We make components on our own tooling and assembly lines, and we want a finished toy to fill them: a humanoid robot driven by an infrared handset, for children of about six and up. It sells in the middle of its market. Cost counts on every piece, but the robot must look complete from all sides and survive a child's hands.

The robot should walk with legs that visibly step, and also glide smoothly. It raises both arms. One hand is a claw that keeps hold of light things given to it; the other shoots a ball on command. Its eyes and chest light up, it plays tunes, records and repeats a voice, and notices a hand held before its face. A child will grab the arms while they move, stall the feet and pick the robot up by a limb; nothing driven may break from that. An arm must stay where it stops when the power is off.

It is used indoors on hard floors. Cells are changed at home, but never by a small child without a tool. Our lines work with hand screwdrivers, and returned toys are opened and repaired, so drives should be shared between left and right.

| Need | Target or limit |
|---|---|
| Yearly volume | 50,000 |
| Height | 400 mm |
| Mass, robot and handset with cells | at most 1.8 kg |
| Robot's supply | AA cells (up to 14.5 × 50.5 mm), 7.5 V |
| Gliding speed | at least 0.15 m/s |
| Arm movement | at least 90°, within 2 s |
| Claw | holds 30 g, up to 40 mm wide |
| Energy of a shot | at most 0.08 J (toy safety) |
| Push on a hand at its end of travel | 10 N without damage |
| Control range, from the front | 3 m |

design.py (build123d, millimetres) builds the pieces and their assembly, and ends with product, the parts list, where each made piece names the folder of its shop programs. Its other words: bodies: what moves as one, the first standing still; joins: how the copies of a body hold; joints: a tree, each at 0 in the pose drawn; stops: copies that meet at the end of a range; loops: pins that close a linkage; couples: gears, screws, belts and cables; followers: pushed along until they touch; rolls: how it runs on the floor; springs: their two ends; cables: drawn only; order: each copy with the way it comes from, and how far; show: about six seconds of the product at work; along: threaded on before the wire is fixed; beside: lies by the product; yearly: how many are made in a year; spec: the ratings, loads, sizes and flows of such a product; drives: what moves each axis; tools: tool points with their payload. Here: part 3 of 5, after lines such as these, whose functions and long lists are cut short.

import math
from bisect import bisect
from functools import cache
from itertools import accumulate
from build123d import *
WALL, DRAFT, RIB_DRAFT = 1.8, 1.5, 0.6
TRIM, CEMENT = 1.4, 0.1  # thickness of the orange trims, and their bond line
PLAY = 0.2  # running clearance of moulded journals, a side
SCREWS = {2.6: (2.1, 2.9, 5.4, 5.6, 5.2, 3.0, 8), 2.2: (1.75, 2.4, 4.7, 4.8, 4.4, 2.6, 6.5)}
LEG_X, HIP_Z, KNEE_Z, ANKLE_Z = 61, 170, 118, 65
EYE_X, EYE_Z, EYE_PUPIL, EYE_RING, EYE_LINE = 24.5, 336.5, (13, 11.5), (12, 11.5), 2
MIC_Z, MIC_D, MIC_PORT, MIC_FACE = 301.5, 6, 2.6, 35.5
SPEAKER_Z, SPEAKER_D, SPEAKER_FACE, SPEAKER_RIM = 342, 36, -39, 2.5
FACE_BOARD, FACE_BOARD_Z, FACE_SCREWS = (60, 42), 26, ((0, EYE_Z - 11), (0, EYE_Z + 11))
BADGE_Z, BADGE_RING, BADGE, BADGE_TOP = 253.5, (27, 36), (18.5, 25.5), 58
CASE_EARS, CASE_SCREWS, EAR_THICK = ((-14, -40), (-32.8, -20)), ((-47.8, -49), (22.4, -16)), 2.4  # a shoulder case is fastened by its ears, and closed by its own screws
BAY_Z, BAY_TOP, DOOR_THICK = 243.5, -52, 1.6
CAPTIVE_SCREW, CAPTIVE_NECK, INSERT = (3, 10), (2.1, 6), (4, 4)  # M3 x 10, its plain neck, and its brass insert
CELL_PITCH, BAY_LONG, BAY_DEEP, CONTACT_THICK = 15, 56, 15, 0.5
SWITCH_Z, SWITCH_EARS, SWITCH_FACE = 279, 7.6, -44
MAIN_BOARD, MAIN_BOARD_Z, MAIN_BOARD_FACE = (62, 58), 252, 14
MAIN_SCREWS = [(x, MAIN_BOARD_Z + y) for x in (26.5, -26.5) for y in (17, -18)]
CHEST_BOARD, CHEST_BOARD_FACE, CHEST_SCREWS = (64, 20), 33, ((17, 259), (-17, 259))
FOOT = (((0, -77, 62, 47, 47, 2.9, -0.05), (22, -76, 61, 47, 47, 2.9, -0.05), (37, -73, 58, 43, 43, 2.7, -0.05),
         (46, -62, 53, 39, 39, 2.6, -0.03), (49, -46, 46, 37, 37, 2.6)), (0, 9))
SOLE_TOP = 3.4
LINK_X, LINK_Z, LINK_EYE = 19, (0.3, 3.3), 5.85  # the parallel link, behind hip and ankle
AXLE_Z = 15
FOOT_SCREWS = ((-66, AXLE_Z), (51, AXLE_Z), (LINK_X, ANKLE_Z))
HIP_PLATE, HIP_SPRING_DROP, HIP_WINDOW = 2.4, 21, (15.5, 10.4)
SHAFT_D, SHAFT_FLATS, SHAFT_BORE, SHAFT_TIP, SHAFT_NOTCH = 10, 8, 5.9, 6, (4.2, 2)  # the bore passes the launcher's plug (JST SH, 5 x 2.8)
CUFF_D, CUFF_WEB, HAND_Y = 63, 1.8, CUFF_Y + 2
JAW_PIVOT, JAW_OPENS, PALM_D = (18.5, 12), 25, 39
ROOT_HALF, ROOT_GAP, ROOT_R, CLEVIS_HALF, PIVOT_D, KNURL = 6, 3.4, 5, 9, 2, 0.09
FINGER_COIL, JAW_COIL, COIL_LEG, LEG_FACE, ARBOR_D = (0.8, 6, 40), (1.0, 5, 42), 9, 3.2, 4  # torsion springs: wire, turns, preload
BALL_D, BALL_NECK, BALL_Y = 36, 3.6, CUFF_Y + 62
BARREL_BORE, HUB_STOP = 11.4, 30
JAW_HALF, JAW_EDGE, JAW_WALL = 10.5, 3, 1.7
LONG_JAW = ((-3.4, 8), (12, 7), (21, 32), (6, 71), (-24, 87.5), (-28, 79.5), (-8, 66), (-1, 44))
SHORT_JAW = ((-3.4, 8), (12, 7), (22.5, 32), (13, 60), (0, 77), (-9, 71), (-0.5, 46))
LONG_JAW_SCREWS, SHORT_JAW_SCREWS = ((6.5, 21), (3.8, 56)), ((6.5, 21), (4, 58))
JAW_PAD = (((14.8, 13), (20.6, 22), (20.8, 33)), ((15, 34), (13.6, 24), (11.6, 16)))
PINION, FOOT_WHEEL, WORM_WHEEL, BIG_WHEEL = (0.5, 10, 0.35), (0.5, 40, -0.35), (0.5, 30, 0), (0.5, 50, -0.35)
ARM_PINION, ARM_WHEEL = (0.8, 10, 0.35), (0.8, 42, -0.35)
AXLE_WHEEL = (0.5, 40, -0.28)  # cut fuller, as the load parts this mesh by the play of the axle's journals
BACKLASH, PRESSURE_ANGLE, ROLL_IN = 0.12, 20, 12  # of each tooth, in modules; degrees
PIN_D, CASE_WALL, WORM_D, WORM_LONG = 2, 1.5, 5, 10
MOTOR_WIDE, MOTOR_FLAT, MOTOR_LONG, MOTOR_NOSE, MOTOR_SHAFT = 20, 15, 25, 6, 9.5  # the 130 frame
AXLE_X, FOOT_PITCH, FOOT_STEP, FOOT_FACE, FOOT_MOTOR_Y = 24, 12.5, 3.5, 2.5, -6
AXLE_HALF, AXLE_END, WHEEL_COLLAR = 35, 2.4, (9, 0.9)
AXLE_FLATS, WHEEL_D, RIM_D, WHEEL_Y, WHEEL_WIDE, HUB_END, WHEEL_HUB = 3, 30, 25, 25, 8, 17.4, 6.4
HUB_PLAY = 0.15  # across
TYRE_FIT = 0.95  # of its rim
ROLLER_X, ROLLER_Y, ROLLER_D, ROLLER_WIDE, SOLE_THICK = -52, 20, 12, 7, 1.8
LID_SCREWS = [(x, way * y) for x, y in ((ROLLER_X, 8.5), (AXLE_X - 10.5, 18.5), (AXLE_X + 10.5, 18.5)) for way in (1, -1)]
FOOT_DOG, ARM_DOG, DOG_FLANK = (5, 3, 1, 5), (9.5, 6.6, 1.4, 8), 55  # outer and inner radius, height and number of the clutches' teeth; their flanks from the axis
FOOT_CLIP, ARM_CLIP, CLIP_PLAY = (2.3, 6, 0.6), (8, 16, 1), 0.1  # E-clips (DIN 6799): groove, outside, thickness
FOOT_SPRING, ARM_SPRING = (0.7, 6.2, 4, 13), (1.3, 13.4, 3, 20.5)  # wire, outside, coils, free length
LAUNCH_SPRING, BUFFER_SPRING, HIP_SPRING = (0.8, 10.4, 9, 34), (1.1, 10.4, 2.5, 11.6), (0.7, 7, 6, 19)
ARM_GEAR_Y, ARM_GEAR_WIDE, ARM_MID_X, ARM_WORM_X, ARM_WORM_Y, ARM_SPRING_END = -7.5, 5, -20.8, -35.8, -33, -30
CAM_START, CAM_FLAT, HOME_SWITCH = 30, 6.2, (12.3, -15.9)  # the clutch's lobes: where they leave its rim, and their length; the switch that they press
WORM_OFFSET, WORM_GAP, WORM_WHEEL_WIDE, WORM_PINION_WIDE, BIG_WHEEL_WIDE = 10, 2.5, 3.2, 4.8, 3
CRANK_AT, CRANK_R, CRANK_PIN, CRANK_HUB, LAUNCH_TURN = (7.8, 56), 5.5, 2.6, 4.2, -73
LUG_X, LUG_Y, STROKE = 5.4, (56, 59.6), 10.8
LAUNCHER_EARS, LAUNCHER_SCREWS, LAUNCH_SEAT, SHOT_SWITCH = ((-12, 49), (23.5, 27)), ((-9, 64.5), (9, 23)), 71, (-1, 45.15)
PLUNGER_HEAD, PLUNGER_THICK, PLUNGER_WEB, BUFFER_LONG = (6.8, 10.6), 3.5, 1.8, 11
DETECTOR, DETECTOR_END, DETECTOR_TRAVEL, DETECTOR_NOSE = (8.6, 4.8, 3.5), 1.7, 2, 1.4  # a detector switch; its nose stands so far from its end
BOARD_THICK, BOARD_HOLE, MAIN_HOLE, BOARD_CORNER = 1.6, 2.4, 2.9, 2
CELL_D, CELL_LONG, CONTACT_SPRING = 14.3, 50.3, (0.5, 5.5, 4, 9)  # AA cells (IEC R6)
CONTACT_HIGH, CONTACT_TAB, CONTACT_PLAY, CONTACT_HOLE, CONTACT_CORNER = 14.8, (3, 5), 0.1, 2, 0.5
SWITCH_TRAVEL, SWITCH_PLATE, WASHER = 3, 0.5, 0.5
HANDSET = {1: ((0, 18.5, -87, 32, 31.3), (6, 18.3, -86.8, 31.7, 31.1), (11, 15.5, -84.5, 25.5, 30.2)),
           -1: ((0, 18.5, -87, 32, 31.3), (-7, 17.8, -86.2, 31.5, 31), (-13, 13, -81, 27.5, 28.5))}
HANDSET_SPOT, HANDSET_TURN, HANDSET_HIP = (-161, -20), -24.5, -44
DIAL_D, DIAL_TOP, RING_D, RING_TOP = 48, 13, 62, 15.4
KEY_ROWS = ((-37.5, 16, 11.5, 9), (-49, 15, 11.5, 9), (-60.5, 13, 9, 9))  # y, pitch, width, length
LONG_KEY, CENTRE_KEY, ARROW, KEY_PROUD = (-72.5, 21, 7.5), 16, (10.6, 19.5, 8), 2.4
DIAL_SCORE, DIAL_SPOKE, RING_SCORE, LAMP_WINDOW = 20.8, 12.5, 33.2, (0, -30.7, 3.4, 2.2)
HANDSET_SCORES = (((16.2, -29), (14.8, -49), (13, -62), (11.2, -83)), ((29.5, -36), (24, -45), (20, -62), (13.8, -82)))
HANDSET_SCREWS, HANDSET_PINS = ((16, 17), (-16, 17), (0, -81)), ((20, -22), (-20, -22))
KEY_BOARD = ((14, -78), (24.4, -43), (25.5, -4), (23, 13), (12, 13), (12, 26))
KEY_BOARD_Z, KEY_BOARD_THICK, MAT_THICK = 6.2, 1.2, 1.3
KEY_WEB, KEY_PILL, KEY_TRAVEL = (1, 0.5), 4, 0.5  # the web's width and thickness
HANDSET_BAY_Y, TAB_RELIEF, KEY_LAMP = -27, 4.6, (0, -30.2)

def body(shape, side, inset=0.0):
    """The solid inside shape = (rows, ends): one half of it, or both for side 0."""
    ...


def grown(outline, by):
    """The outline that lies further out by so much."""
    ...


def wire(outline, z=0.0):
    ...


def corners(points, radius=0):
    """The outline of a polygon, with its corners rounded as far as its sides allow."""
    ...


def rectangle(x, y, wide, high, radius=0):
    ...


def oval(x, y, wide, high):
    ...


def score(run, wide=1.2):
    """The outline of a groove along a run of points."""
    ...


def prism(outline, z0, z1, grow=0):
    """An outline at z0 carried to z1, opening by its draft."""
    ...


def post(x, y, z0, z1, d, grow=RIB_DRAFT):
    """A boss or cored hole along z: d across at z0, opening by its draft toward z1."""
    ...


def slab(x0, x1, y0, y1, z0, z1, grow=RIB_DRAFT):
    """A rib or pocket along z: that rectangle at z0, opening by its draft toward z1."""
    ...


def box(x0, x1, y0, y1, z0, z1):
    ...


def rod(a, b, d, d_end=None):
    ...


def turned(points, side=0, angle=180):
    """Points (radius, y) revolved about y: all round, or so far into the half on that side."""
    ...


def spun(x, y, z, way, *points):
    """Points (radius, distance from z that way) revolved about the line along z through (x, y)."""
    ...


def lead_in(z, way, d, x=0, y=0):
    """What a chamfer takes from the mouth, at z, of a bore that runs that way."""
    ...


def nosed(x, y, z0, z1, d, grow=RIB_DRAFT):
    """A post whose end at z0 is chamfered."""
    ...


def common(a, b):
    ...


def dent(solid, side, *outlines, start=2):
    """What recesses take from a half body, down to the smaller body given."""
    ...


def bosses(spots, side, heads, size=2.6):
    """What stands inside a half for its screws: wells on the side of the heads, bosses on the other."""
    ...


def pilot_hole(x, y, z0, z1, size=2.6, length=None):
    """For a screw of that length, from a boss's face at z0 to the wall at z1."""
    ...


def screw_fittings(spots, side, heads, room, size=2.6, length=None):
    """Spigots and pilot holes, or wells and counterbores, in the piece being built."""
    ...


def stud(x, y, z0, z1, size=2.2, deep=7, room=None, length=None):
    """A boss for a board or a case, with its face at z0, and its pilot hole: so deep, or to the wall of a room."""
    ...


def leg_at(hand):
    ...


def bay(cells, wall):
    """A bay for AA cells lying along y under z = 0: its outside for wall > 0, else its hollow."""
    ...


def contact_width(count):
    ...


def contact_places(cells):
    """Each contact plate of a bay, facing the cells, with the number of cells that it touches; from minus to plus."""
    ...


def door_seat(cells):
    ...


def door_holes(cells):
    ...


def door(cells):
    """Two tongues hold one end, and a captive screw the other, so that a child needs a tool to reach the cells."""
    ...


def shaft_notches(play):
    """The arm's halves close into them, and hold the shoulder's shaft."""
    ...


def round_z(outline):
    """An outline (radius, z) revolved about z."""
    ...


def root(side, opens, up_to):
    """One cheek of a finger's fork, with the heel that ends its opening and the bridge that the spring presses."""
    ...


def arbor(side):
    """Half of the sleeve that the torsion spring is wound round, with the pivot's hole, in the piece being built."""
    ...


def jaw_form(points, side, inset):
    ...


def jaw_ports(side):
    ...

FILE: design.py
def jaw(points, screws, side, heads):
    room = jaw_form(points, side, JAW_WALL)
    with BuildPart() as half:
        add(jaw_form(points, side, 0))
        add(root(side, JAW_OPENS, 11))
        plan = wire(corners(points, 30))
        ribs = [plan @ (1 - (10 + 6 * k) / plan.length) for k in range(7)]
        add([post(p.X + 0.2, p.Y, 0, side * (JAW_HALF - 1.7 * JAW_EDGE), 2.2, -RIB_DRAFT) for p in ribs])
        add(room.cut(*bosses(screws, side, heads)), mode=Mode.SUBTRACT)
        screw_fittings(screws, side, heads, room)
        add(jaw_ports(side)[points is LONG_JAW:], mode=Mode.SUBTRACT)
        arbor(side)
    return half.part


def make_long_jaw_upper():
    return jaw(LONG_JAW, LONG_JAW_SCREWS, 1, -1)


def make_long_jaw_lower():
    return jaw(LONG_JAW, LONG_JAW_SCREWS, -1, -1)


def make_short_jaw_upper():
    return jaw(SHORT_JAW, SHORT_JAW_SCREWS, -1, 1)


def make_short_jaw_lower():
    return jaw(SHORT_JAW, SHORT_JAW_SCREWS, 1, 1)


def make_jaw_pad():
    with BuildPart() as pad:
        add([prism(JAW_PAD, 0, side * 5, -RIB_DRAFT) for side in (1, -1)])
        add(prism(score(((14.6, 16.8), (16.6, 21.5), (17.6, 26.5), (17.8, 31.6)), 2.2), -3.4, 6, RIB_DRAFT), mode=Mode.SUBTRACT)
    return pad.part


def coil_tips(d, turns, _):
    """The ends of a torsion spring's legs; its coils lie a tenth of the wire apart."""
    return [(d / 2 - LEG_FACE, -way * COIL_LEG, way * 1.1 * d * turns / 2) for way in (1, -1)]


def torsion_spring(sizes):
    d, tips = sizes[0], coil_tips(*sizes)
    with BuildPart() as spring:
        Cylinder(LEG_FACE, 2 * tips[0][2] + d)
        Hole(LEG_FACE - d)
        add([rod((x + 0.01, 0, z * 0.99), (x + 0.01, y, z * 0.99), d - 0.03) for x, y, z in tips])
    return spring.part


def make_finger_spring():
    return torsion_spring(FINGER_COIL)


def make_jaw_spring():
    """It grips with 1 N when shut and 1.7 N when wide open."""
    return torsion_spring(JAW_COIL)


def make_ball():
    with BuildPart() as ball:
        Sphere(BALL_D / 2)
        Sphere(BALL_D / 2 - 0.8, mode=Mode.SUBTRACT)
        add(post(0, 0, BALL_D / 2 - 2, BALL_D, 2, 0), mode=Mode.SUBTRACT)
    return ball.part


# ---------------------------------------------------------------- gears

def pitch_r(gear):
    return gear[0] * gear[1] / 2


def teeth(gear, turn=0.0):
    """The outline of involute teeth; the first is centred turn pitches from +x."""
    (m, z, shift), alpha = gear, math.radians(PRESSURE_ANGLE)
    r = pitch_r(gear)
    base, root, tip = r * math.cos(alpha), r + m * (shift - 1.25), r + m * (shift + (0.8 if z < 17 else 1))

    def half_angle(radius):
        press = math.acos(min(base / radius, 1))
        return (math.pi / 2 + 2 * shift * math.tan(alpha) - BACKLASH) / z + math.tan(alpha) - alpha - math.tan(press) + press

    start = max(base, root)
    flank, runs = [(radius, half_angle(radius)) for radius in (start, (start + tip) / 2, tip)], []
    for k in range(z):
        middle = 2 * math.pi * (k + turn) / z
        rise, fall = ([(q * math.cos(middle + way * a), q * math.sin(middle + way * a)) for q, a in flank] for way in (-1, 1))
        feet = [[[tuple(v * root / start for v in side[0])]] if root < base else [] for side in (rise, fall)]
        runs += [*feet[0], rise, fall[::-1], *feet[1]]
    return runs


def wheel(gear, z0, z1, turn=0.5):
    return prism(teeth(gear, turn), z0, z1)


def pinion(gear, z0, z1):
    return prism(teeth(gear), z0, z1)


def lightening(gear, hub, z0, z1):
    """A recess that leaves a wheel its rim and its hub."""
    return post(0, 0, z0, z1, 2 * pitch_r(gear) - 3.2 * gear[0] - 2.6, 0) - post(0, 0, z0, z1, hub, 0)


def dog_teeth(dog, z0, way, turn):
    """A ring of face teeth, which ride over each other on overload."""
    outer, inner, high, count = dog
    wide, lean = math.pi * inner / count / 2 - 0.04, high / 2 * math.tan(math.radians(DOG_FLANK))
    tooth = [(-wide - lean, 0), (wide + lean, 0), (wide - lean, way * (high - 0.1)), (lean - wide, way * (high - 0.1))]
    ends = [Wire.make_polygon([(x, y + math.copysign((x - inner) * math.pi / count / 2, y), z0 + z) for y, z in tooth]) for x in (inner, outer - 0.6)]
    return [Rot(0, 0, 360 * (k + turn) / count) * Solid.make_loft(ends, ruled=True) for k in range(count)]


def hexagon(flats):
    return corners([(flats / math.sqrt(3) * math.cos(k * math.pi / 3), flats / math.sqrt(3) * math.sin(k * math.pi / 3)) for k in range(6)])


def bore(z0, z1, d):
    """A gear's bore, with a lead-in at each end, in the piece being built."""
    add([post(0, 0, z0, z1, d, 0), lead_in(z0, 1, d), lead_in(z1, -1, d)], mode=Mode.SUBTRACT)


def shaft_seat(z0, z1):
    """A blind bore, pressed on a motor's knurled shaft until that meets its floor."""
    return post(0, 0, z0, z1, PIN_D - 0.06, 0).fuse(lead_in(z0, 1, PIN_D - 0.06))


PINION_START, WORM_MIDDLE = 2, WORM_LONG / 2 + WORM_GAP + 0.5  # from a motor's face


def make_motor_pinion():
    floor = MOTOR_SHAFT - PINION_START
    with BuildPart() as gear:
        add([pinion(PINION, 0, FOOT_FACE + 1), post(0, 0, floor + 1, FOOT_FACE + 1, 3.7)])
        add(shaft_seat(0, floor), mode=Mode.SUBTRACT)
    return gear.part


def make_foot_gear():
    with BuildPart() as gear:
        add([wheel(FOOT_WHEEL, 0, FOOT_FACE), pinion(PINION, FOOT_FACE, FOOT_GEAR_LONG)])
        add(lightening(FOOT_WHEEL, 5, 0, 1), mode=Mode.SUBTRACT)
        bore(0, FOOT_GEAR_LONG, PIN_D + 0.1)
    return gear.part


def make_axle_gear():
    """It runs free on the axle, which it drives through the clutch; a clip in its back bears the clutch's spring."""
    d = 2 * AXLE_FLATS / math.sqrt(3) + 0.08
    with BuildPart() as gear:
        add([wheel(AXLE_WHEEL, 0, FOOT_FACE), *dog_teeth(FOOT_DOG, FOOT_FACE, 1, 0)])
        add([post(0, 0, 0, FOOT_CLIP[2], FOOT_CLIP[1] + 0.6, 0), lead_in(FOOT_CLIP[2], 1, d - 0.2)], mode=Mode.SUBTRACT)
        Hole(d / 2)
    return gear.part


def make_foot_clutch():
    with BuildPart() as dog:
        Cylinder(FOOT_DOG[0], 2, align=(Align.CENTER, Align.CENTER, Align.MIN))
        add(dog_teeth(FOOT_DOG, 0, -1, 0.5))
        add([prism(hexagon(AXLE_FLATS + 0.12), -1, 3), lead_in(0, 1, AXLE_FLATS + 0.12)], mode=Mode.SUBTRACT)
    return dog.part


def groove(clip, z):
    """The groove of a clip that stands on z."""
    d, outside, thick = clip
    return post(0, 0, z - CLIP_PLAY / 2, z + thick + CLIP_PLAY / 2, outside, 0) - post(0, 0, z - 1, z + 2, d, 0)


AXLE_GEAR_Y = FOOT_STEP
AXLE_CLIPS = (AXLE_GEAR_Y, WHEEL_Y + WHEEL_WIDE, -WHEEL_Y - WHEEL_WIDE - FOOT_CLIP[2])


def make_axle():
    with BuildPart() as axle:
        add(prism(hexagon(AXLE_FLATS), -AXLE_HALF, AXLE_HALF))
        add(spun(0, 0, 0, 1, (0, -AXLE_HALF), (AXLE_END / 2, -AXLE_HALF), (AXLE_END / 2 + 1, 1 - AXLE_HALF), (AXLE_END / 2 + 1, AXLE_HALF - 1), (AXLE_END / 2, AXLE_HALF), (0, AXLE_HALF)), mode=Mode.INTERSECT)
        add([groove(FOOT_CLIP, z) for z in AXLE_CLIPS], mode=Mode.SUBTRACT)
    return axle.part


def make_wheel():
    """Its hub is the axle's journal. It slides on the hexagon, between a clip and the gear case; z = 0 is the inner face of the rim."""
    with BuildPart() as disc:
        add([post(0, 0, WHEEL_WIDE, 0, RIM_D), post(0, 0, HUB_END - WHEEL_Y, 0, WHEEL_HUB - 0.13), post(0, 0, -WHEEL_COLLAR[1], 0, WHEEL_COLLAR[0])])
        add(post(0, 0, 1.6, WHEEL_WIDE, RIM_D - 3.2) - post(0, 0, WHEEL_WIDE, 1, WHEEL_HUB), mode=Mode.SUBTRACT)
        add([prism(hexagon(AXLE_FLATS + 0.04), -2, end, 0.55) for end in (WHEEL_WIDE, HUB_END - WHEEL_Y)] + [lead_in(HUB_END - WHEEL_Y, 1, AXLE_FLATS + 0.2)], mode=Mode.SUBTRACT)
    return disc.part


def make_tyre():
    with BuildPart() as tyre:
        Cylinder(WHEEL_D / 2, WHEEL_WIDE, align=(Align.CENTER, Align.CENTER, Align.MIN))
        fillet(tyre.edges().filter_by(GeomType.CIRCLE), 0.8)
        add(post(0, 0, WHEEL_WIDE, 0, RIM_D * TYRE_FIT), mode=Mode.SUBTRACT)
    return tyre.part


def make_roller():
    with BuildPart() as roller:
        add([post(0, 0, 0, side * ROLLER_WIDE / 2, ROLLER_D, -2) for side in (1, -1)])
        add([post(0, 0, side * 0.8, side * 4, 9) - post(0, 0, side * 4, 0, 4.4) for side in (1, -1)], mode=Mode.SUBTRACT)
        bore(-ROLLER_WIDE / 2, ROLLER_WIDE / 2, PIN_D + 0.12)
    return roller.part


def make_worm():
    """Single start, module 0.5, right-handed; pressed on a motor's shaft."""
    m = WORM_WHEEL[0]
    lead, r, slope = math.pi * m, WORM_D / 2, math.tan(math.radians(PRESSURE_ANGLE))
    half = lambda radius: lead / 4 + 0.02 + (radius - r) * slope
    groove = Face(Wire.make_polygon([(q, 0, way * half(q)) for q, way in ((r - 1.2 * m, -1), (r + 1.02 * m, -1), (r + 1.02 * m, 1), (r - 1.2 * m, 1))]))
    turn = Solid.sweep(groove, Edge.make_helix(lead, lead, r), is_frenet=True)
    with BuildPart() as worm:
        Cylinder(r + 0.7 * m, WORM_LONG, rotation=(0, 0, 40))
        for k in range(-4, 4):
            add(Pos(0, 0, k * lead) * turn, mode=Mode.SUBTRACT)
        add(shaft_seat(-WORM_LONG / 2, MOTOR_SHAFT - WORM_MIDDLE), mode=Mode.SUBTRACT)
    return worm.part


def make_worm_gear():
    with BuildPart() as gear:
        add([wheel(WORM_WHEEL, -WORM_WHEEL_WIDE / 2, WORM_WHEEL_WIDE / 2), pinion(PINION, WORM_WHEEL_WIDE / 2, WORM_WHEEL_WIDE / 2 + WORM_PINION_WIDE)])
        add(lightening(WORM_WHEEL, 5, -WORM_WHEEL_WIDE / 2, 0), mode=Mode.SUBTRACT)
        bore(-WORM_WHEEL_WIDE / 2, WORM_WHEEL_WIDE / 2 + WORM_PINION_WIDE, PIN_D + 0.1)
    return gear.part


MID_GEAR_Y = ARM_WORM_Y + WORM_WHEEL_WIDE / 2 + 1
MID_GEAR_LONG = ARM_GEAR_Y - MID_GEAR_Y


def make_shoulder_mid_gear(drilled=True):
    shank = MID_GEAR_LONG - ARM_GEAR_WIDE - 0.5
    with BuildPart() as gear:
        add([wheel(BIG_WHEEL, 0, BIG_WHEEL_WIDE), post(0, 0, shank, BIG_WHEEL_WIDE, 10), pinion(ARM_PINION, shank, MID_GEAR_LONG)])
        add([lightening(BIG_WHEEL, 11, 0, 1.2), post(0, 0, shank - 2, 0, 7.4) - post(0, 0, 0, shank, 4)], mode=Mode.SUBTRACT)
        add([lead_in(0, 1, PIN_D), lead_in(MID_GEAR_LONG, -1, PIN_D)], mode=Mode.SUBTRACT)
        if drilled:
            Hole((PIN_D + 0.1) / 2)
        else:
            add([post(0, 0, MID_GEAR_LONG / 2, end, PIN_D - 0.4) for end in (0, MID_GEAR_LONG)], mode=Mode.SUBTRACT)
    return gear.part


def make_shoulder_gear():
    """It runs free on the shoulder's shaft, which it drives through the clutch."""
    with BuildPart() as gear:
        add([wheel(ARM_WHEEL, 0, ARM_GEAR_WIDE), *dog_teeth(ARM_DOG, 0, -1, 0)])
        add(lightening(ARM_WHEEL, SHAFT_D + 3, 2.4, ARM_GEAR_WIDE), mode=Mode.SUBTRACT)
        add(lead_in(0, 1, SHAFT_D + 0.16), mode=Mode.SUBTRACT)
        Hole(SHAFT_D / 2 + 0.08)
    return gear.part


def double_d(d, flats, z0, z1):
    return common(post(0, 0, z0, z1, d, 0), box(-d, d, -flats / 2, flats / 2, z0, z1))


def make_shoulder_clutch():
    """It is keyed to the arm, so its lobes (one for each hand) press the home switch at the same place after any slip."""
    r = ARM_DOG[0]
    lobe = math.degrees(math.atan(CAM_FLAT / r))
    start, tip, end = (tuple((Rot(0, 0, CAM_START + k * lobe) * Pos(reach, 0)).position)[:2] for k, reach in enumerate((r, math.hypot(r, CAM_FLAT), r)))
    below = lambda spot: (spot[0], -spot[1])
    with BuildPart() as dog:
        add(prism([(below(start), (r, 0), start), (tip,), (end, (-r, 0), below(end)), (below(tip),)], -2.8, 0))
        add(dog_teeth(ARM_DOG, 0, 1, 0.5))
        add([double_d(SHAFT_D + 0.15, SHAFT_FLATS + 0.15, -4, 1), lead_in(-2.8, 1, SHAFT_D + 0.15)], mode=Mode.SUBTRACT)
    return dog.part


def shaft_bores():
    middle = (ARM_SPRING_END - 5 + SHAFT_TIP) / 2
    return [Rot(-90, 0, 0) * post(0, 0, middle, middle + way * 60, SHAFT_BORE) for way in (1, -1)]


def make_shoulder_shaft():
    """Hollow, for the launcher's lead and its plug; its flats key the clutch and the arm, and its flange and clip bear the clutch's spring."""
    end = ARM_SPRING_END
    with BuildPart() as shaft:
        add(Rot(-90, 0, 0) * common(nosed(0, 0, SHAFT_TIP, end, SHAFT_D, 0), box(-9, 9, -SHAFT_FLATS / 2, SHAFT_FLATS / 2, end, SHAFT_TIP)))
        add(turned([(0, end), (7, end), (7, end - 2), (4, end - 2), (4, end - 5), (0, end - 5)]))
        add([*shaft_bores(), Rot(-90, 0, 0) * groove(ARM_CLIP, ARM_GEAR_Y), *shaft_notches(0)], mode=Mode.SUBTRACT)
    return shaft.part


def coil(spring, fitted):
    with BuildPart() as tube:
        Cylinder(spring[1] / 2, fitted, align=(Align.CENTER, Align.CENTER, Align.MIN))
        Hole(spring[1] / 2 - spring[0])
    return tube.part


FOOT_CLUTCH_Y = AXLE_GEAR_Y + FOOT_FACE + FOOT_DOG[2] - 0.1
ARM_CLUTCH_Y = ARM_GEAR_Y - ARM_GEAR_WIDE - ARM_DOG[2] + 0.1
PLUNGER_COLLAR = HAND_Y + HUB_STOP - BUFFER_LONG - 2
FITTED = {"foot": HUB_END - FOOT_CLUTCH_Y - 2, "arm": ARM_CLUTCH_Y - 2.8 - ARM_SPRING_END, "launch": PLUNGER_COLLAR - LAUNCH_SEAT}


def make_foot_clutch_spring():
    return coil(FOOT_SPRING, FITTED["foot"])


def make_shoulder_clutch_spring():
    return coil(ARM_SPRING, FITTED["arm"])


def make_hip_spring():
    """Squeezed either way, it holds the leg upright with 0.12 N m, and with 0.24 N m at the end of a stride."""
    return coil(HIP_SPRING, HIP_WINDOW[0])


def make_launch_spring():
    """Ordered with its force within 5%, so that it stores at most 78 mJ over the plunger's travel."""
    return coil(LAUNCH_SPRING, FITTED["launch"])


# ---------------------------------------------------------------- gear cases

def drum(x, y0, y1, r, side, wall):
    """The room of a gear on one side of the seam; with a wall, the case round it."""
    y0, y1, r = y0 - wall, y1 + wall, r + wall
    return common(rod((x, y0 - 1, 0), (x, y1 + 1, 0), 2 * r), slab(x - r - 1, x + r + 1, y0, y1, side * (r + 0.5), 0))


def pocket(x0, x1, y0, y1, deep, side, wall):
    return slab(x0 - wall, x1 + wall, y0 - wall, y1 + wall, side * (deep + wall), 0)


FOOT_SHAFTS = [AXLE_X - k * FOOT_PITCH for k in (3, 2, 1)]  # motor, first gear, second gear
FOOT_GEAR_Y = (-FOOT_STEP, 0)
FOOT_GEAR_LONG = FOOT_FACE + FOOT_STEP + 0.5


def foot_rooms(side, wall):
    """Gears, clutch and motor; the sole's rooms have straight sides, the lid's are round."""
    motor, first, second = FOOT_SHAFTS
    spans = [(x, y - 0.2, y + FOOT_GEAR_LONG + 0.2, 10.7) for x, y in zip((first, second), FOOT_GEAR_Y)]
    spans += [(AXLE_X, AXLE_GEAR_Y - 0.55, FOOT_CLUTCH_Y + 0.5, 10.75), (AXLE_X, 2, WHEEL_Y - 2.8, 5.6), (AXLE_X, 2.8 - WHEEL_Y, 3, 3.6), (motor, FOOT_MOTOR_Y + 1.7, FOOT_MOTOR_Y + MOTOR_SHAFT + 1.6, 3.6)]
    tail = FOOT_MOTOR_Y - MOTOR_LONG
    boxes = [(motor - 7.55, motor + 7.55, tail - 0.1, FOOT_MOTOR_Y + 0.05, MOTOR_WIDE / 2 + 0.05), (motor - 5.4, motor + 5.4, tail - 4.5, tail + 1, 7)]
    if side > 0:
        return [drum(*span, side, wall) for span in spans] + [pocket(*b, side, wall) for b in boxes]
    floor = AXLE_Z - SOLE_TOP
    boxes = [(x - r, x + r, y0, y1, floor - 0.3) for x, y0, y1, r in spans] + [boxes[0], (*boxes[1][:4], floor - 0.3)]
    if wall:
        return [slab(x0 - wall, x1 + wall, y0 - wall, y1 + wall, 0, -floor - 0.5) for x0, x1, y0, y1, _ in boxes]
    return [pocket(*b, side, 0) for b in boxes]


def foot_seats():
    """Where pins, the axle's journals, the motor's nose and the foot's cross bosses lie in the seam."""
    motor, first, second = FOOT_SHAFTS
    seats = [rod((x, y - 2.95, 0), (x, y + 9.45, 0), PIN_D + 0.01) for x, y in zip((first, second), FOOT_GEAR_Y)]
    seats += [rod((AXLE_X, -30, 0), (AXLE_X, 30, 0), WHEEL_HUB + HUB_PLAY), rod((motor, FOOT_MOTOR_Y - 1, 0), (motor, FOOT_MOTOR_Y + 3, 0), MOTOR_NOSE + 0.1)]
    return seats + [rod((x, -16, 0), (x, 16, 0), 8.5) for x, _ in FOOT_SCREWS[:2]]


def pin_blocks(tip, foot):
    return [slab(x - 1.9, x + 1.9, y - 4.2, y + 10.7, tip, foot) for x, y in zip(FOOT_SHAFTS[1:], FOOT_GEAR_Y)]


ROLLER_Z = ROLLER_D / 2 - AXLE_Z
ROLLER_CHEEKS = [hand * (ROLLER_Y + way * (ROLLER_WIDE / 2 + 0.3)) for hand in (1, -1) for way in (1, -1)]
SOLE_AT = Pos(0, 0, -AXLE_Z) * Rot(90, 0, 0)


def make_sole():
    """The floor of a foot, and the lower half of its gear case."""
    floor = SOLE_TOP - AXLE_Z
    with BuildPart() as sole:
        add(SOLE_AT * common(body(FOOT, 0, 0.3), box(-90, 90, SOLE_TOP - SOLE_THICK, SOLE_TOP, -60, 60)))
        rim = SOLE_AT * (common(body(FOOT, 0, WALL + 0.25), box(-90, 90, SOLE_TOP, SOLE_TOP + 2.4, -60, 60)) - body(FOOT, 0, WALL + 1.5))
        extrude(rim.faces().sort_by(Axis.Z)[-1], amount=-2.9)
        studs = [stud(x, y, 0, floor - 0.5, 2.6, 10) for x, y in LID_SCREWS]
        saddles = [slab(x - 5.6, x + 5.6, y - 0.8, y + 0.8, 0, floor - 0.5) for x, _ in FOOT_SCREWS[:2] for y in (9, -9)]
        wells = [slab(ROLLER_X - 8, ROLLER_X + 8, y - 5.4, y + 5.4, ROLLER_Z + 2.5, floor - 0.5) for y in (ROLLER_Y, -ROLLER_Y)]
        ends = [slab(ROLLER_X - 2.4, ROLLER_X + 2.4, y - 7.5, y + 7.5, ROLLER_Z + 2.5, floor - 0.5) for y in (ROLLER_Y, -ROLLER_Y)]
        add([*foot_rooms(-1, CASE_WALL), *pin_blocks(0, floor - 0.5), *saddles, *wells, *ends, *(boss for boss, _ in studs)])
        add([*foot_rooms(-1, 0), *foot_seats(), *sole_windows(), *(hole for _, hole in studs)], mode=Mode.SUBTRACT)
        add([box(ROLLER_X - 1.03, ROLLER_X + 1.03, y - 6.15, y + 6.15, ROLLER_Z - 1, 0) for y in (ROLLER_Y, -ROLLER_Y)], mode=Mode.SUBTRACT)
    return sole.part


def sole_windows():
    spans = [(AXLE_X, WHEEL_Y + WHEEL_WIDE / 2, 11.5, WHEEL_WIDE / 2 + 0.6), (ROLLER_X, ROLLER_Y, 6.4, ROLLER_WIDE / 2 + 0.2)]
    return [slab(x - a, x + a, hand * y - b, hand * y + b, -AXLE_Z, -6 if x < 0 else -10) for x, y, a, b in spans for hand in (1, -1)]


def foot_wire_way():
    """Open to the seam, so that the motor goes in with its lead on."""
    tail = FOOT_MOTOR_Y - MOTOR_LONG
    return slab(FOOT_SHAFTS[0] - 1.5, FOOT_SHAFTS[0] + 1.5, tail - 8, tail - 1.1, 12, -0.1)


def make_gear_lid():
    """Closes the gear case. The robot's weight bears on it at the axle's journals and the rollers' pins, so it is screwed down beside each."""
    toe, heel = (x for x, _ in FOOT_SCREWS[:2])
    edge = [(toe - 5.6, 10), (ROLLER_X - 5, 10), (ROLLER_X - 5, 27), (ROLLER_X + 5, 27), (ROLLER_X + 12, 10), (AXLE_X - 20, 10), (AXLE_X - 14, 22), (AXLE_X + 14, 22),
            (AXLE_X + 20, 10), (heel + 5.6, 10)]
    plan = corners([(x, -y) for x, y in edge] + edge[::-1])
    with BuildPart() as lid:
        add([prism(plan, 0, CASE_WALL + 0.3), *foot_rooms(1, CASE_WALL), *pin_blocks(2.6, 0), *(drum(x, -8.5, 8.5, 4.25, 1, CASE_WALL) for x in (toe, heel))])
        add([slab(x - 0.7, x + 0.7, -24, 24, 6.5, 1) for x in (ROLLER_X - 3.7, ROLLER_X + 3.7)])
        add([slab(ROLLER_X - 0.85, ROLLER_X + 0.85, y - 0.05, y + math.copysign(1.9, abs(y) - ROLLER_Y) * math.copysign(1, y), ROLLER_Z + 1.03, 0.5) for y in ROLLER_CHEEKS])
        add([*foot_rooms(1, 0), *foot_seats(), *(post(x, y, -1, 5, SCREWS[2.6][1], 0) for x, y in LID_SCREWS)], mode=Mode.SUBTRACT)
        add(foot_wire_way(), mode=Mode.SUBTRACT)
    return lid.part


ARM_MOTOR_X = ARM_WORM_X - WORM_LONG / 2 - WORM_GAP - 1.5
ARM_PINS = ((ARM_MID_X, MID_GEAR_Y - 2.6, 28), (ARM_WORM_X, ARM_WORM_Y - WORM_WHEEL_WIDE / 2 - 2, 12))  # x, start, length


HOME_SWITCH_AT, SHOT_SWITCH_AT = Pos(*HOME_SWITCH) * Rot(0, 0, 90), Pos(*SHOT_SWITCH)


def detector_rooms(at, side, wall):
    """The pocket of a detector switch, and the way of its terminals."""
    long, deep, thick = DETECTOR
    tail = DETECTOR_END - long
    rooms = [pocket(tail - 0.05, DETECTOR_END + 0.05, -deep - 0.05, 0.05, thick / 2 + 0.05, side, wall)]
    return [at * room for room in rooms + ([] if wall else [pocket(tail - 9, tail + 1, 0.6 - deep, -0.6, 1.1, side, 0)])]


def shoulder_rooms(side, wall):
    low, tail = ARM_WORM_Y - WORM_WHEEL_WIDE / 2, ARM_MOTOR_X - MOTOR_LONG
    spans = [(0, ARM_GEAR_Y - ARM_GEAR_WIDE - 0.4, ARM_GEAR_Y + PLAY, 17.8), (0, -10, ARM_GEAR_Y + ARM_CLIP[2] + PLAY, ARM_CLIP[1] / 2 + 0.5),
             (0, ARM_CLUTCH_Y - 4.8, -10, HOME_SWITCH[0] + 0.3), (0, ARM_SPRING_END - 2 - PLAY, -10, 7.8),
             (ARM_MID_X, MID_GEAR_Y + 1, ARM_GEAR_Y + 0.2, 5.5), (ARM_MID_X, MID_GEAR_Y - 0.2, MID_GEAR_Y + BIG_WHEEL_WIDE + 0.5, 13.6),
             (ARM_WORM_X, low - 0.2, low + WORM_WHEEL_WIDE + WORM_PINION_WIDE + 0.2, 8.3)]
    rooms = [drum(*span, side, wall) for span in spans] + detector_rooms(HOME_SWITCH_AT, side, wall)
    boxes = [(tail - 0.1, ARM_MOTOR_X + 0.05, ARM_WORM_Y - 10.05, ARM_WORM_Y + 10.05, WORM_OFFSET + MOTOR_FLAT / 2 + 0.05),
             (tail - 4.5, tail + 1, ARM_WORM_Y - 7, ARM_WORM_Y + 7, WORM_OFFSET + 5.4),
             (ARM_MOTOR_X - 1, ARM_WORM_X + 4.4, ARM_WORM_Y - 3.2, ARM_WORM_Y + 3.2, WORM_OFFSET + 3.3), (ARM_MOTOR_X - 1, ARM_WORM_X - 4, ARM_WORM_Y, ARM_WORM_Y + 6.5, 4.5)]
    if side > 0:
        can = rod((tail - 9, ARM_WORM_Y, WORM_OFFSET), (0, ARM_WORM_Y, WORM_OFFSET), MOTOR_WIDE + 0.15 + 2 * wall) + box(-90, 0, -90, 0, -1, WORM_OFFSET + 1)
        return rooms + [common(pocket(*boxes[0], side, wall), can), *(pocket(*b, side, wall) for b in boxes[1:])]
    return rooms + [pocket(*b[:4], 0.3, side, wall) for b in boxes[:2] if wall]


def shoulder_seats():
    seats = [rod((x, y - 0.15, 0), (x, y + long + 0.15, 0), PIN_D + 0.05) for x, y, long in ARM_PINS]
    return seats + [rod((0, -10, 0), (0, 0, 0), SHAFT_D + 0.2), rod((0, -40, 0), (0, -25, 0), 8.2)]


def shoulder_wire_way():
    return slab(ARM_MOTOR_X - MOTOR_LONG - 8, ARM_MOTOR_X - MOTOR_LONG - 4, ARM_WORM_Y - 2.2, ARM_WORM_Y + 2.2, WORM_OFFSET + 2, 0)


def case_ears(ears, screws, side, heads):
    """Lugs for the screws that fasten a case, and for those that close it, with a boss opposite their heads. A ring on one half locates the other."""
    spots, closing = [*ears, *screws], screws if side != heads else ()
    add([post(x, y, 0, side * EAR_THICK, 7.4, 0) for x, y in spots] + [post(x, y, side * 7.6, side, SCREWS[2.6][3] - 0.4) for x, y in closing])
    if side > 0:
        add([nosed(x, y, -1.1, 0, 4.9, 0) for x, y in ears])
    else:
        add([post(x, y, 0, -1.2, 5.05, 0) for x, y in ears], mode=Mode.SUBTRACT)
    add([pilot_hole(x, y, 0, side * 6.6) if (x, y) in closing else post(x, y, -3, 3, SCREWS[2.6][1], 0) for x, y in spots], mode=Mode.SUBTRACT)


def shoulder_case(side):
    (ax, ay), (bx, by), (cx, cy), (dx, dy) = *CASE_EARS, *CASE_SCREWS
    webs = [corners([(ax - 3, ay), (ax + 3, ay), (-6, -30), (-6, -20), (-30, -29), (-28, -34)]), corners([(bx, by + 3), (-24, by + 3), (-24, -28), (bx - 5, -28)]),
            rectangle(cx, cy + 3, 6, 6), rectangle(dx - 3, dy, 6, 6)]
    with BuildPart() as case:
        add(shoulder_rooms(side, CASE_WALL) + [prism(web, 0, side * (EAR_THICK - 0.2)) for web in webs])
        add([slab(x - 2.3, x + 2.3, y - 1.3, y + long + 1.3, side * 2.3, 0) for x, y, long in ARM_PINS])
        case_ears(CASE_EARS, CASE_SCREWS, side, -1)
        add(shoulder_rooms(side, 0) + shoulder_seats(), mode=Mode.SUBTRACT)
        if side > 0:
            add(shoulder_wire_way(), mode=Mode.SUBTRACT)
        else:
            add([slab(x - 0.6, x + 0.6, ARM_WORM_Y - 6, ARM_WORM_Y + 6, WORM_OFFSET - MOTOR_FLAT / 2, -0.5) for x in (ARM_MOTOR_X - 5, ARM_MOTOR_X - 20)])
    return case.part


def make_shoulder_case():
    return shoulder_case(1)


def make_shoulder_case_lid():
    return shoulder_case(-1)


# ---------------------------------------------------------------- launcher, in the forearm's frame

LAUNCH_WORM_GEAR = tuple(c + (pitch_r(PINION) + pitch_r(BIG_WHEEL)) * f(math.radians(LAUNCH_TURN)) for c, f in zip(CRANK_AT, (math.cos, math.sin)))
LAUNCH_MOTOR = (LAUNCH_WORM_GEAR[0] - WORM_LONG / 2 - WORM_GAP - 1.5, LAUNCH_WORM_GEAR[1] - WORM_OFFSET)
CRANK_LOW = -WORM_WHEEL_WIDE / 2 - WORM_PINION_WIDE + 0.2
LAUNCH_PIN = (-8.5, 14)


def make_crank_gear():
    """Its pin draws the plunger back by its lug, and slips off it."""
    face = CRANK_LOW + BIG_WHEEL_WIDE
    with BuildPart() as gear:
        add([wheel(BIG_WHEEL, CRANK_LOW, face), post(0, 0, 2.5, face, CRANK_HUB), post(CRANK_R, 0, 1.9, face, CRANK_PIN), post(CRANK_R, 0, face + 1, face, CRANK_PIN + 0.2, 30)])
        add(lightening(BIG_WHEEL, 5, CRANK_LOW, CRANK_LOW + 0.8), mode=Mode.SUBTRACT)
        bore(CRANK_LOW, 2.5, PIN_D + 0.1)
    return gear.part


def make_plunger():
    """Its tip is closed and domed, so that nothing but the ball can be seated on it. Its tail presses the shot switch just before it is let go."""
    (tail, face), waist = LUG_Y, CRANK_AT[0] - CRANK_R - CRANK_PIN / 2 - 0.3
    top = BALL_Y - BALL_D / 2 - 0.1
    with BuildPart() as plunger:
        plan = corners([(-2.6, tail), (2.6, tail), (LUG_X, face - 1.8), (LUG_X, face), (waist, face), (waist, face + STROKE), (2.6, face + STROKE + 3), (2.6, PLUNGER_COLLAR), (-2.6, PLUNGER_COLLAR)])
        add([prism(plan, 0, side * PLUNGER_THICK / 2) for side in (1, -1)])
        head, collar = (d / 2 for d in PLUNGER_HEAD)
        shoulder, dome = PLUNGER_COLLAR + 2, ((head, top - head), (0.8 * head, top - 0.4 * head), (0, top))
        add(Solid.revolve(Face(wire([((0, PLUNGER_COLLAR), (collar, PLUNGER_COLLAR)), ((collar, shoulder), (head, shoulder)), dome])), 360, Axis.Y))
        flutes = [(way * PLUNGER_WEB / 2, way * collar, shoulder + 2, top - head - 0.5, side * PLUNGER_WEB / 2, side * collar) for way in (1, -1) for side in (1, -1)]
        add([slab(*flute) for flute in flutes], mode=Mode.SUBTRACT)
    return plunger.part


def make_buffer_spring():
    """It balances the launch spring with the plunger's tip at the ball, and takes a shot without a ball in 4 mm, 1 mm short of solid."""
    return coil(BUFFER_SPRING, BUFFER_LONG)


def launcher_rooms(side, wall):
    (x, y), (mx, my) = LAUNCH_WORM_GEAR, LAUNCH_MOTOR
    deep = WORM_WHEEL_WIDE / 2 + WORM_PINION_WIDE + 0.2
    rounds = [(*CRANK_AT, 26.4, deep), (x, y, 16.6, deep)] if side < 0 else [(*CRANK_AT, 2 * CRANK_R + CRANK_PIN + 0.8, 2.7), (x, y, 16.6, WORM_WHEEL_WIDE / 2 + 0.2)]
    boxes = [(mx - MOTOR_LONG - 0.1, mx + 0.05, my - 7.55, my + 7.55, MOTOR_WIDE / 2 + 0.05), (mx - MOTOR_LONG - 3.6, mx - 20, my - 5.4, my + 5.4, 7),
             (mx - 1, x + 4.4, my - 3.2, my + 3.2, 3.3), (-2.8, LUG_X + 0.2, LUG_Y[0] - STROKE, LAUNCH_SEAT - 2.5, PLUNGER_THICK / 2 + PLAY)]
    return [post(cx, cy, side * (z + wall), 0, d + 2 * wall) for cx, cy, d, z in rounds] + [pocket(*b, side, wall) for b in boxes] + detector_rooms(SHOT_SWITCH_AT, side, wall)


def launcher_ways(side):
    """For the plunger, the switch's nose and the motor's lead; all are open to the seam."""
    (x, y), (mx, my) = SHOT_SWITCH, LAUNCH_MOTOR
    ways = [box(-2.82, 2.9, 60, 80, 0, side * (PLUNGER_THICK / 2 + PLAY + 0.02)), box(x - 3, x + DETECTOR_END, y - 1, y + 1, 0, side * 1.7)]
    return ways + ([slab(mx - MOTOR_LONG - 7, mx - MOTOR_LONG + 0.5, my - 1.5, my + 1.5, -12, 0.1)] if side < 0 else [])

def launcher_case(side):
    (ax, ay), (bx, by), (cx, cy), (dx, dy) = *LAUNCHER_EARS, *LAUNCHER_SCREWS
    pins, end = (CRANK_AT, LAUNCH_WORM_GEAR), LAUNCH_PIN[0] + LAUNCH_PIN[1] * (side > 0) + side * 0.15
    with BuildPart() as case:
        add(launcher_rooms(side, CASE_WALL) + [post(x, y, end + side * 1.2, 0, 4.6) for x, y in pins])
        plates = [corners([(ax, ay - 10), (5, ay - 10), (5, ay - 3), (-2, ay - 3), (-2, cy + 3), (cx, cy + 3), (cx, ay + 3), (ax, ay + 3)]), rectangle(dx - 2, dy + 2, 8, 6),
                  corners([(16, by - 2), (bx, by - 3), (bx, by + 3), (19, by + 12), (16, by + 12)])]
        if side > 0:
            plates.append(oval(*CRANK_AT, 29.6, 29.6))
        add([prism(plate, 0, side * (EAR_THICK - 0.3)) for plate in plates] + [slab(-5.8, 5.8, LAUNCH_SEAT - 2.2, LAUNCH_SEAT - 0.06, side * 5.8, 0)])
        case_ears(LAUNCHER_EARS, LAUNCHER_SCREWS, side, 1)
        add(launcher_rooms(side, 0) + launcher_ways(side) + [post(x, y, 0, end, PIN_D + 0.02, 0) for x, y in pins], mode=Mode.SUBTRACT)
    return case.part


def make_launcher_case():
    return launcher_case(-1)


def make_launcher_case_lid():
    return launcher_case(1)


# ---------------------------------------------------------------- boards and contacts

def board(outline, holes, thick=BOARD_THICK, d=BOARD_HOLE):
    with BuildPart() as bare:
        add(prism(outline, 0, thick))
        with Locations(*holes):
            Hole(d / 2)
    return bare.part


MAIN_HOLES = [(x, y - MAIN_BOARD_Z) for x, y in MAIN_SCREWS]
FACE_HOLES = [(x, y - EYE_Z) for x, y in FACE_SCREWS]
CHEST_HOLES = [(x, y - BADGE_Z) for x, y in CHEST_SCREWS]


def make_main_board():
    return board(rectangle(0, 0, *MAIN_BOARD, BOARD_CORNER), MAIN_HOLES, d=MAIN_HOLE)


def make_face_board():
    return board(rectangle(0, 0, *FACE_BOARD, BOARD_CORNER), FACE_HOLES)


def make_chest_board():
    return board(rectangle(0, 0, *CHEST_BOARD, BOARD_CORNER), CHEST_HOLES)


def contact_outline(count):
    """A plate that spans one cell, with a solder tab through the bay's floor, or that links two."""
    half, low, (tab, long) = contact_width(count) / 2, -BAY_DEEP / 2, CONTACT_TAB
    foot = [(-tab / 2, low), (-tab / 2, low - long), (tab / 2, low - long), (tab / 2, low)] if count == 1 else []
    return [(half, low), (half, low + CONTACT_HIGH), (-half, low + CONTACT_HIGH), (-half, low), *foot]


def contact(count):
    with BuildPart() as plate:
        add(prism(corners(contact_outline(count), CONTACT_CORNER), 0, CONTACT_THICK))
        Hole(CONTACT_HOLE / 2)
    return plate.part


def make_end_contact():
    return contact(1)


def make_link_contact():
    return contact(2)


CONTACT_FACE = CONTACT_PLAY + CONTACT_THICK
CONTACT_FITTED = BAY_LONG - 2 * CONTACT_FACE - CELL_LONG


def make_contact_spring():
    return coil(CONTACT_SPRING, CONTACT_FITTED)


def cell_places(cells):
    """On the plate at each cell's minus end, with z along the cell."""
    ends = [1 if k % 2 else -1 for k in range(cells)]
    return [Plane(((k + 0.5 - cells / 2) * CELL_PITCH, end * (BAY_LONG / 2 - CONTACT_FACE), -BAY_DEEP / 2), z_dir=(0, -end, 0)).location for k, end in enumerate(ends)]


# ---------------------------------------------------------------- bought parts

def make_motor_can():
    with BuildPart() as can:
        add(double_d(MOTOR_WIDE, MOTOR_FLAT, -MOTOR_LONG, 0))
        add([post(0, 0, -MOTOR_LONG - 2, -1, 10, 0), post(0, 0, -1, 1.6, MOTOR_NOSE, 0)])
        add([box(way * 5.6, way * 5.9, -1, 1, -MOTOR_LONG - 2.6, -1) for way in (1, -1)])
        add(post(0, 0, -MOTOR_LONG, 2, PIN_D + 0.04, 0), mode=Mode.SUBTRACT)
    return can.part


def make_motor_shaft():
    with BuildPart() as shaft:
        add(post(0, 0, -MOTOR_LONG + 0.05, MOTOR_SHAFT, PIN_D, 0))
    return shaft.part


def make_speaker():
    r = SPEAKER_D / 2
    with BuildPart() as speaker:
        add(round_z([((0, 1.2), (r - 2, 0.6)), ((r - 2, 0), (r, 0)), ((r, SPEAKER_RIM), (r - 2.5, SPEAKER_RIM)), ((9, 4.2), (9, 6.5)), ((0, 6.5),)]))
    return speaker.part


def make_microphone():
    with BuildPart() as capsule:
        Cylinder(MIC_D / 2, 2.7, align=(Align.CENTER, Align.CENTER, Align.MAX))
    return capsule.part


def make_switch_body():
    with BuildPart() as case:
        add([box(-9.8, 9.8, -2.8, 2.8, 0, SWITCH_PLATE), box(-5.3, 5.3, -2.8, 2.8, 0, 5.5), *(box(x - 0.2, x + 0.2, -0.8, 0.8, 5, 9) for x in (-3, 0, 3))])
        add([box(-3, 3, -1.55, 1.55, -1, 1), box(-4.5, 4.5, -2.1, 2.1, SWITCH_PLATE, 3.1)], mode=Mode.SUBTRACT)
        with Locations((SWITCH_EARS, 0), (-SWITCH_EARS, 0)):
            Hole(BOARD_HOLE / 2)
    return case.part


def make_switch_knob():
    with BuildPart() as knob:
        add([box(-1.5, 1.5, -1.5, 1.5, -9.5, 1), box(-3, 3, -2.05, 2.05, SWITCH_PLATE + 0.05, 3.05)])
    return knob.part


DETECTOR_TERMINALS = (-1.4, -3.4)


def make_detector_switch():
    """Its nose points along +y, from its face at y = 0."""
    (long, deep, thick), hole = DETECTOR, DETECTOR_NOSE / 2 + 0.05
    tail = DETECTOR_END - long
    with BuildPart() as case:
        add([box(tail, DETECTOR_END, -deep, 0, -thick / 2, thick / 2), *(box(tail - 3, tail + 1, y - 0.4, y + 0.4, -0.15, 0.15) for y in DETECTOR_TERMINALS)])
        add([box(-1.15, 1.15, -1.5 - DETECTOR_TRAVEL, -0.5, -1.15, 1.15), box(-hole, hole, -1, 1, -hole, hole)], mode=Mode.SUBTRACT)
    return case.part


def make_detector_nose():
    r = DETECTOR_NOSE / 2
    with BuildPart() as nose:
        add([box(-1.1, 1.1, -1.5, -0.5, -1.1, 1.1), box(-r, r, -1, DETECTOR_TRAVEL - r, -r, r), post(0, DETECTOR_TRAVEL - r, -r, r, DETECTOR_NOSE, 0)])
    return nose.part


def make_cell():
    r = CELL_D / 2
    with BuildPart() as cell:
        add(round_z([((0, 0), (r - 0.4, 0)), ((r, 0.5), (r, 48.6)), ((r - 0.4, 49.1), (2.55, 49.1)), ((2.55, CELL_LONG), (0, CELL_LONG))]))
    return cell.part


def make_screw(d, length):
    """A pan-head thread-forming screw with a cross recess."""
    head, high = {2.6: (4.9, 2.16), 2.2: (4.2, 1.83)}[d]
    with BuildPart() as screw:
        add(round_z([((0, -length), (0.1 * d, -length)), ((d / 2, 0.8 * d - length), (d / 2, 0)), ((head / 2, 0), (head / 2, 0.58 * high)), ((0.335 * head, high), (0, high))]))
        with Locations((0, 0, high)):
            for turn in (0, 90):
                Box(d, 0.22 * d, high, rotation=(0, 0, turn), mode=Mode.SUBTRACT)
    return screw.part


def make_door_screw():
    """A captive pan-head screw: a washer on its neck keeps it in the door."""
    (d, length), (neck, plain), head, high = CAPTIVE_SCREW, CAPTIVE_NECK, 5.6, 2.4
    with BuildPart() as screw:
        add(spun(0, 0, 0, 1, (0, -length), (d / 2 - 0.35, -length), (d / 2, 0.35 - length), (d / 2, -plain), (neck / 2, -plain), (neck / 2, 0),
                 (head / 2, 0), (head / 2, 0.45 * high), (0.29 * head, high), (0, high)))
        with Locations((0, 0, high)):
            for turn in (0, 90):
                Box(d, 0.22 * d, high, rotation=(0, 0, turn), mode=Mode.SUBTRACT)
    return screw.part


def make_insert():
    with BuildPart() as insert:
        Cylinder(INSERT[0] / 2, INSERT[1], align=(Align.CENTER, Align.CENTER, Align.MAX))
        Hole(CAPTIVE_SCREW[0] / 2)
    return insert.part


def make_pin(d, length):
    with BuildPart() as pin:
        Cylinder(d / 2, length, align=(Align.CENTER, Align.CENTER, Align.MIN))
        chamfer(pin.edges().filter_by(GeomType.CIRCLE), 0.2)
    return pin.part


def make_knurled_pin():
    with BuildPart() as pin:
        add([make_pin(PIVOT_D, 2 * CLEVIS_HALF), post(0, 0, CLEVIS_HALF + ROOT_HALF + 0.5, 2 * CLEVIS_HALF - 0.3, PIVOT_D + KNURL, 0)])
    return pin.part


def make_clip(d, outside, thick):
    """Its mouth opens toward +x."""
    with BuildPart() as clip:
        Cylinder(outside / 2, thick, align=(Align.CENTER, Align.CENTER, Align.MIN))
        Hole(d / 2)
        add(box(0, outside, -0.45 * d, 0.45 * d, 0, thick), mode=Mode.SUBTRACT)
    return clip.part


def make_washer(bore, outside, thick):
    with BuildPart() as washer:
        Cylinder(outside / 2, thick, align=(Align.CENTER, Align.CENTER, Align.MIN))
        Hole(bore / 2)
    return washer.part


def make_o_ring(bore):
    with BuildPart() as ring:
        Torus(bore / 2 + 1, 1)
    return ring.part


# ---------------------------------------------------------------- handset

HANDSET_FLOOR, HANDSET_TOP = HANDSET[-1][-1][0], HANDSET[1][-1][0]
HANDSET_AT = Pos(*HANDSET_SPOT, -HANDSET_FLOOR) * Rot(0, 0, HANDSET_TURN)
HANDSET_BAY = Pos(0, HANDSET_BAY_Y, HANDSET_FLOOR + DOOR_THICK) * Rot(0, 180, 0)
HANDSET_DOOR = Pos(0, HANDSET_BAY_Y, HANDSET_FLOOR)
KEY_BOARD_PLAN = corners([*KEY_BOARD, *((-x, y) for x, y in reversed(KEY_BOARD))], 1)
MAT_Z = KEY_BOARD_Z + KEY_BOARD_THICK
TAB_HOLES, TAB_HOLE = [tuple((HANDSET_BAY * at * Pos(0, 0, CONTACT_PLAY + CONTACT_THICK / 2)).position)[:2] for at, count in contact_places(2) if count == 1], 3.2


def handset_form(side, inset):
    plans = []
    for (z, tail, y, hip, nose), (across, up) in zip(HANDSET[side], ((1, 0), (1, 0.4), (0.8, 1))):
        tail, hip, nose, y = tail - across * inset, hip - across * inset, nose - across * inset, y + across * inset
        plan = [((3 - tail, y), (tail - 3, y)), ((tail, y + 3), (hip, HANDSET_HIP)), ((nose, 0), (0, nose), (-nose, 0)), ((-hip, HANDSET_HIP), (-tail, y + 3))]
        plans.append(wire(plan, z - side * up * inset))
    shell = Solid.make_loft(plans, ruled=True)
    return shell.fuse(post(0, 0, DIAL_TOP - inset, 4, DIAL_D - 0.4 - 2 * inset)) if side > 0 else shell


KEY_SPOTS = [(0, 0), *((c * (ARROW[0] + 3.6), s * (ARROW[0] + 3.6)) for c, s in ((1, 0), (0, 1), (-1, 0), (0, -1))),
             *((k * pitch, y) for y, pitch, _, _ in KEY_ROWS for k in (-1, 0, 1)), (0, LONG_KEY[0])]


def keys():
    """The outline of each key, and the height of the face that it stands in."""
    base, tip, half = ARROW
    arrows = [corners([(x * c - y * s, x * s + y * c) for x, y in ((base, -half), (tip, 0), (base, half))], 1.2) for c, s in ((1, 0), (0, 1), (-1, 0), (0, -1))]
    rows = [oval(k * pitch, y, wide, long) for y, pitch, wide, long in KEY_ROWS for k in (-1, 0, 1)] + [rectangle(0, *LONG_KEY, 3.5)]
    return [(key, DIAL_TOP) for key in (oval(0, 0, CENTRE_KEY, CENTRE_KEY), *arrows)] + [(key, HANDSET_TOP) for key in rows]


def handset_window():
    return slab(-2.6, 2.6, 26, 34, KEY_BOARD_Z + 0.2, -1)


def make_handset_top():
    room = handset_form(1, WALL)
    with BuildPart() as half:
        add(handset_form(1, 0))
        lines = [score([(hand * x, y) for x, y in run], 0.8) for run in HANDSET_SCORES for hand in (1, -1)]
        lines += [score([(hand * RING_SCORE * math.sin(a), -RING_SCORE * math.cos(a)) for a in map(math.radians, (12, 34, 56))], 0.8) for hand in (1, -1)]
        add(dent(handset_form(1, 0.4), 1, *lines, start=7), mode=Mode.SUBTRACT)
        with BuildSketch(Plane.XY.offset(DIAL_TOP)):
            Circle(DIAL_SCORE + 0.3)
            Circle(DIAL_SCORE - 0.3, mode=Mode.SUBTRACT)
            with PolarLocations((DIAL_SPOKE + DIAL_SCORE) / 2, 4, 45):
                Rectangle(DIAL_SCORE - DIAL_SPOKE, 1.2)
        extrude(amount=-0.4, mode=Mode.SUBTRACT)
        add(room.cut(*bosses(HANDSET_SCREWS, 1, -1, 2.2)), mode=Mode.SUBTRACT)
        screw_fittings(HANDSET_SCREWS, 1, -1, room, 2.2)
        add([handset_window(), prism(rectangle(*LAMP_WINDOW), 7, 20, RIB_DRAFT), *(prism(grown(key, 0.3), 7, 20, RIB_DRAFT) for key, _ in keys())], mode=Mode.SUBTRACT)
    return half.part


def make_handset_bottom():
    room, recess = handset_form(-1, WALL), HANDSET_FLOOR + DOOR_THICK
    with BuildPart() as half:
        add(handset_form(-1, 0))
        add(room.cut(*bosses(HANDSET_SCREWS, -1, -1, 2.2), *(HANDSET_DOOR * solid for solid in door_seat(2))), mode=Mode.SUBTRACT)
        add(HANDSET_BAY * (bay(2, 1.6) & box(-30, 30, -40, 40, -30, 0)))
        # Posts and ribs carry the board, and two pins locate it and the key mat
        add([post(x, y, KEY_BOARD_Z, HANDSET_FLOOR + 1, 3.6 if (x, y) in HANDSET_PINS else 3) for x, y in ((9, -69), (-9, -69), (9, 15), (-9, 15), *HANDSET_PINS)])
        add([nosed(x, y, MAT_Z + MAT_THICK, KEY_BOARD_Z, BOARD_HOLE - 0.2, 0) for x, y in HANDSET_PINS])
        add([slab(x - 0.6, x + 0.6, HANDSET_BAY_Y - 22, HANDSET_BAY_Y + 22, KEY_BOARD_Z, recess + BAY_DEEP + 1) for x in (13, -13)])
        screw_fittings(HANDSET_SCREWS, -1, -1, room, 2.2)
        add([HANDSET_BAY * bay(2, 0), *(HANDSET_DOOR * hole for hole in door_holes(2))], mode=Mode.SUBTRACT)
    return half.part


def make_handset_door():
    return door(2)


def make_handset_ring():
    inner, outer, low = DIAL_D / 2, RING_D / 2, HANDSET_TOP + CEMENT
    with BuildPart() as ring:
        add(round_z([((inner, low), (outer, low)), ((outer - 0.05, low + 1.8), ((inner + outer) / 2, RING_TOP), (inner + 0.05, low + 1.8))]))
        add(prism(rectangle(*LAMP_WINDOW), low - 1, 20, RIB_DRAFT), mode=Mode.SUBTRACT)
    return ring.part


def make_key_mat():
    """Each key stands on a thin web; the pill under it is printed with carbon, and bridges two pads of the board."""
    with BuildPart() as mat:
        add(prism(KEY_BOARD_PLAN, MAT_Z, MAT_Z + MAT_THICK))
        for key, face in keys():
            top = face + KEY_PROUD
            add(Solid.make_loft([wire(grown(key, by), z) for by, z in ((0.05, MAT_Z + 1), (-0.05, top - 1.2), (-0.9, top))], ruled=True))
        add([prism(grown(key, KEY_WEB[0]), MAT_Z, MAT_Z + MAT_THICK - KEY_WEB[1]) for key, _ in keys()], mode=Mode.SUBTRACT)
        add(post(0, 0, DIAL_TOP, MAT_Z, 11) - post(0, 0, MAT_Z, DIAL_TOP, 5), mode=Mode.SUBTRACT)
        add([post(x, y, MAT_Z + KEY_TRAVEL, MAT_Z + MAT_THICK, KEY_PILL, 0) for x, y in KEY_SPOTS])
        add([box(-4, 4, 22.6, 30, 0, 20), prism(rectangle(*KEY_LAMP, 3.6, 2.2), 0, 20)], mode=Mode.SUBTRACT)
        with Locations(*HANDSET_PINS):
            Hole(1.25)
        # Room for the solder on the contacts' tabs
        with Locations(*TAB_HOLES):
            Hole(TAB_RELIEF / 2)
    return mat.part


def make_handset_board():
    with BuildPart() as bare:
        add(board(KEY_BOARD_PLAN, HANDSET_PINS, KEY_BOARD_THICK))
        with Locations(*TAB_HOLES):
            Hole(TAB_HOLE / 2)
    return bare.part


# ---------------------------------------------------------------- where the pieces lie; of each pair, copy 1 is the left and copy 2 the right

HANDS, SIDE = (1, -1), {1: "left", -1: "right"}
FLIP = Rot(180, 0, 0)


def along_y(x, y, turn=0):
    return Pos(x, y) * Rot(-90, 0, 0) * Rot(0, 0, turn)


def along_x(x, y, z, turn=0):
    return Pos(x, y, z) * Rot(0, 90, 0) * Rot(0, 0, turn)


def on_both(frame, *places):
    return [frame(hand) * place for hand in HANDS for place in places or [Pos()]]


def hip_at(hand):
    return leg_at(hand) * Pos(0, HIP_Z) * Rot(90 - 90 * hand, 0, 0)


def link_at(hand):
    return leg_at(hand) * Pos(LINK_X, ANKLE_Z, min(hand * z for z in LINK_Z))
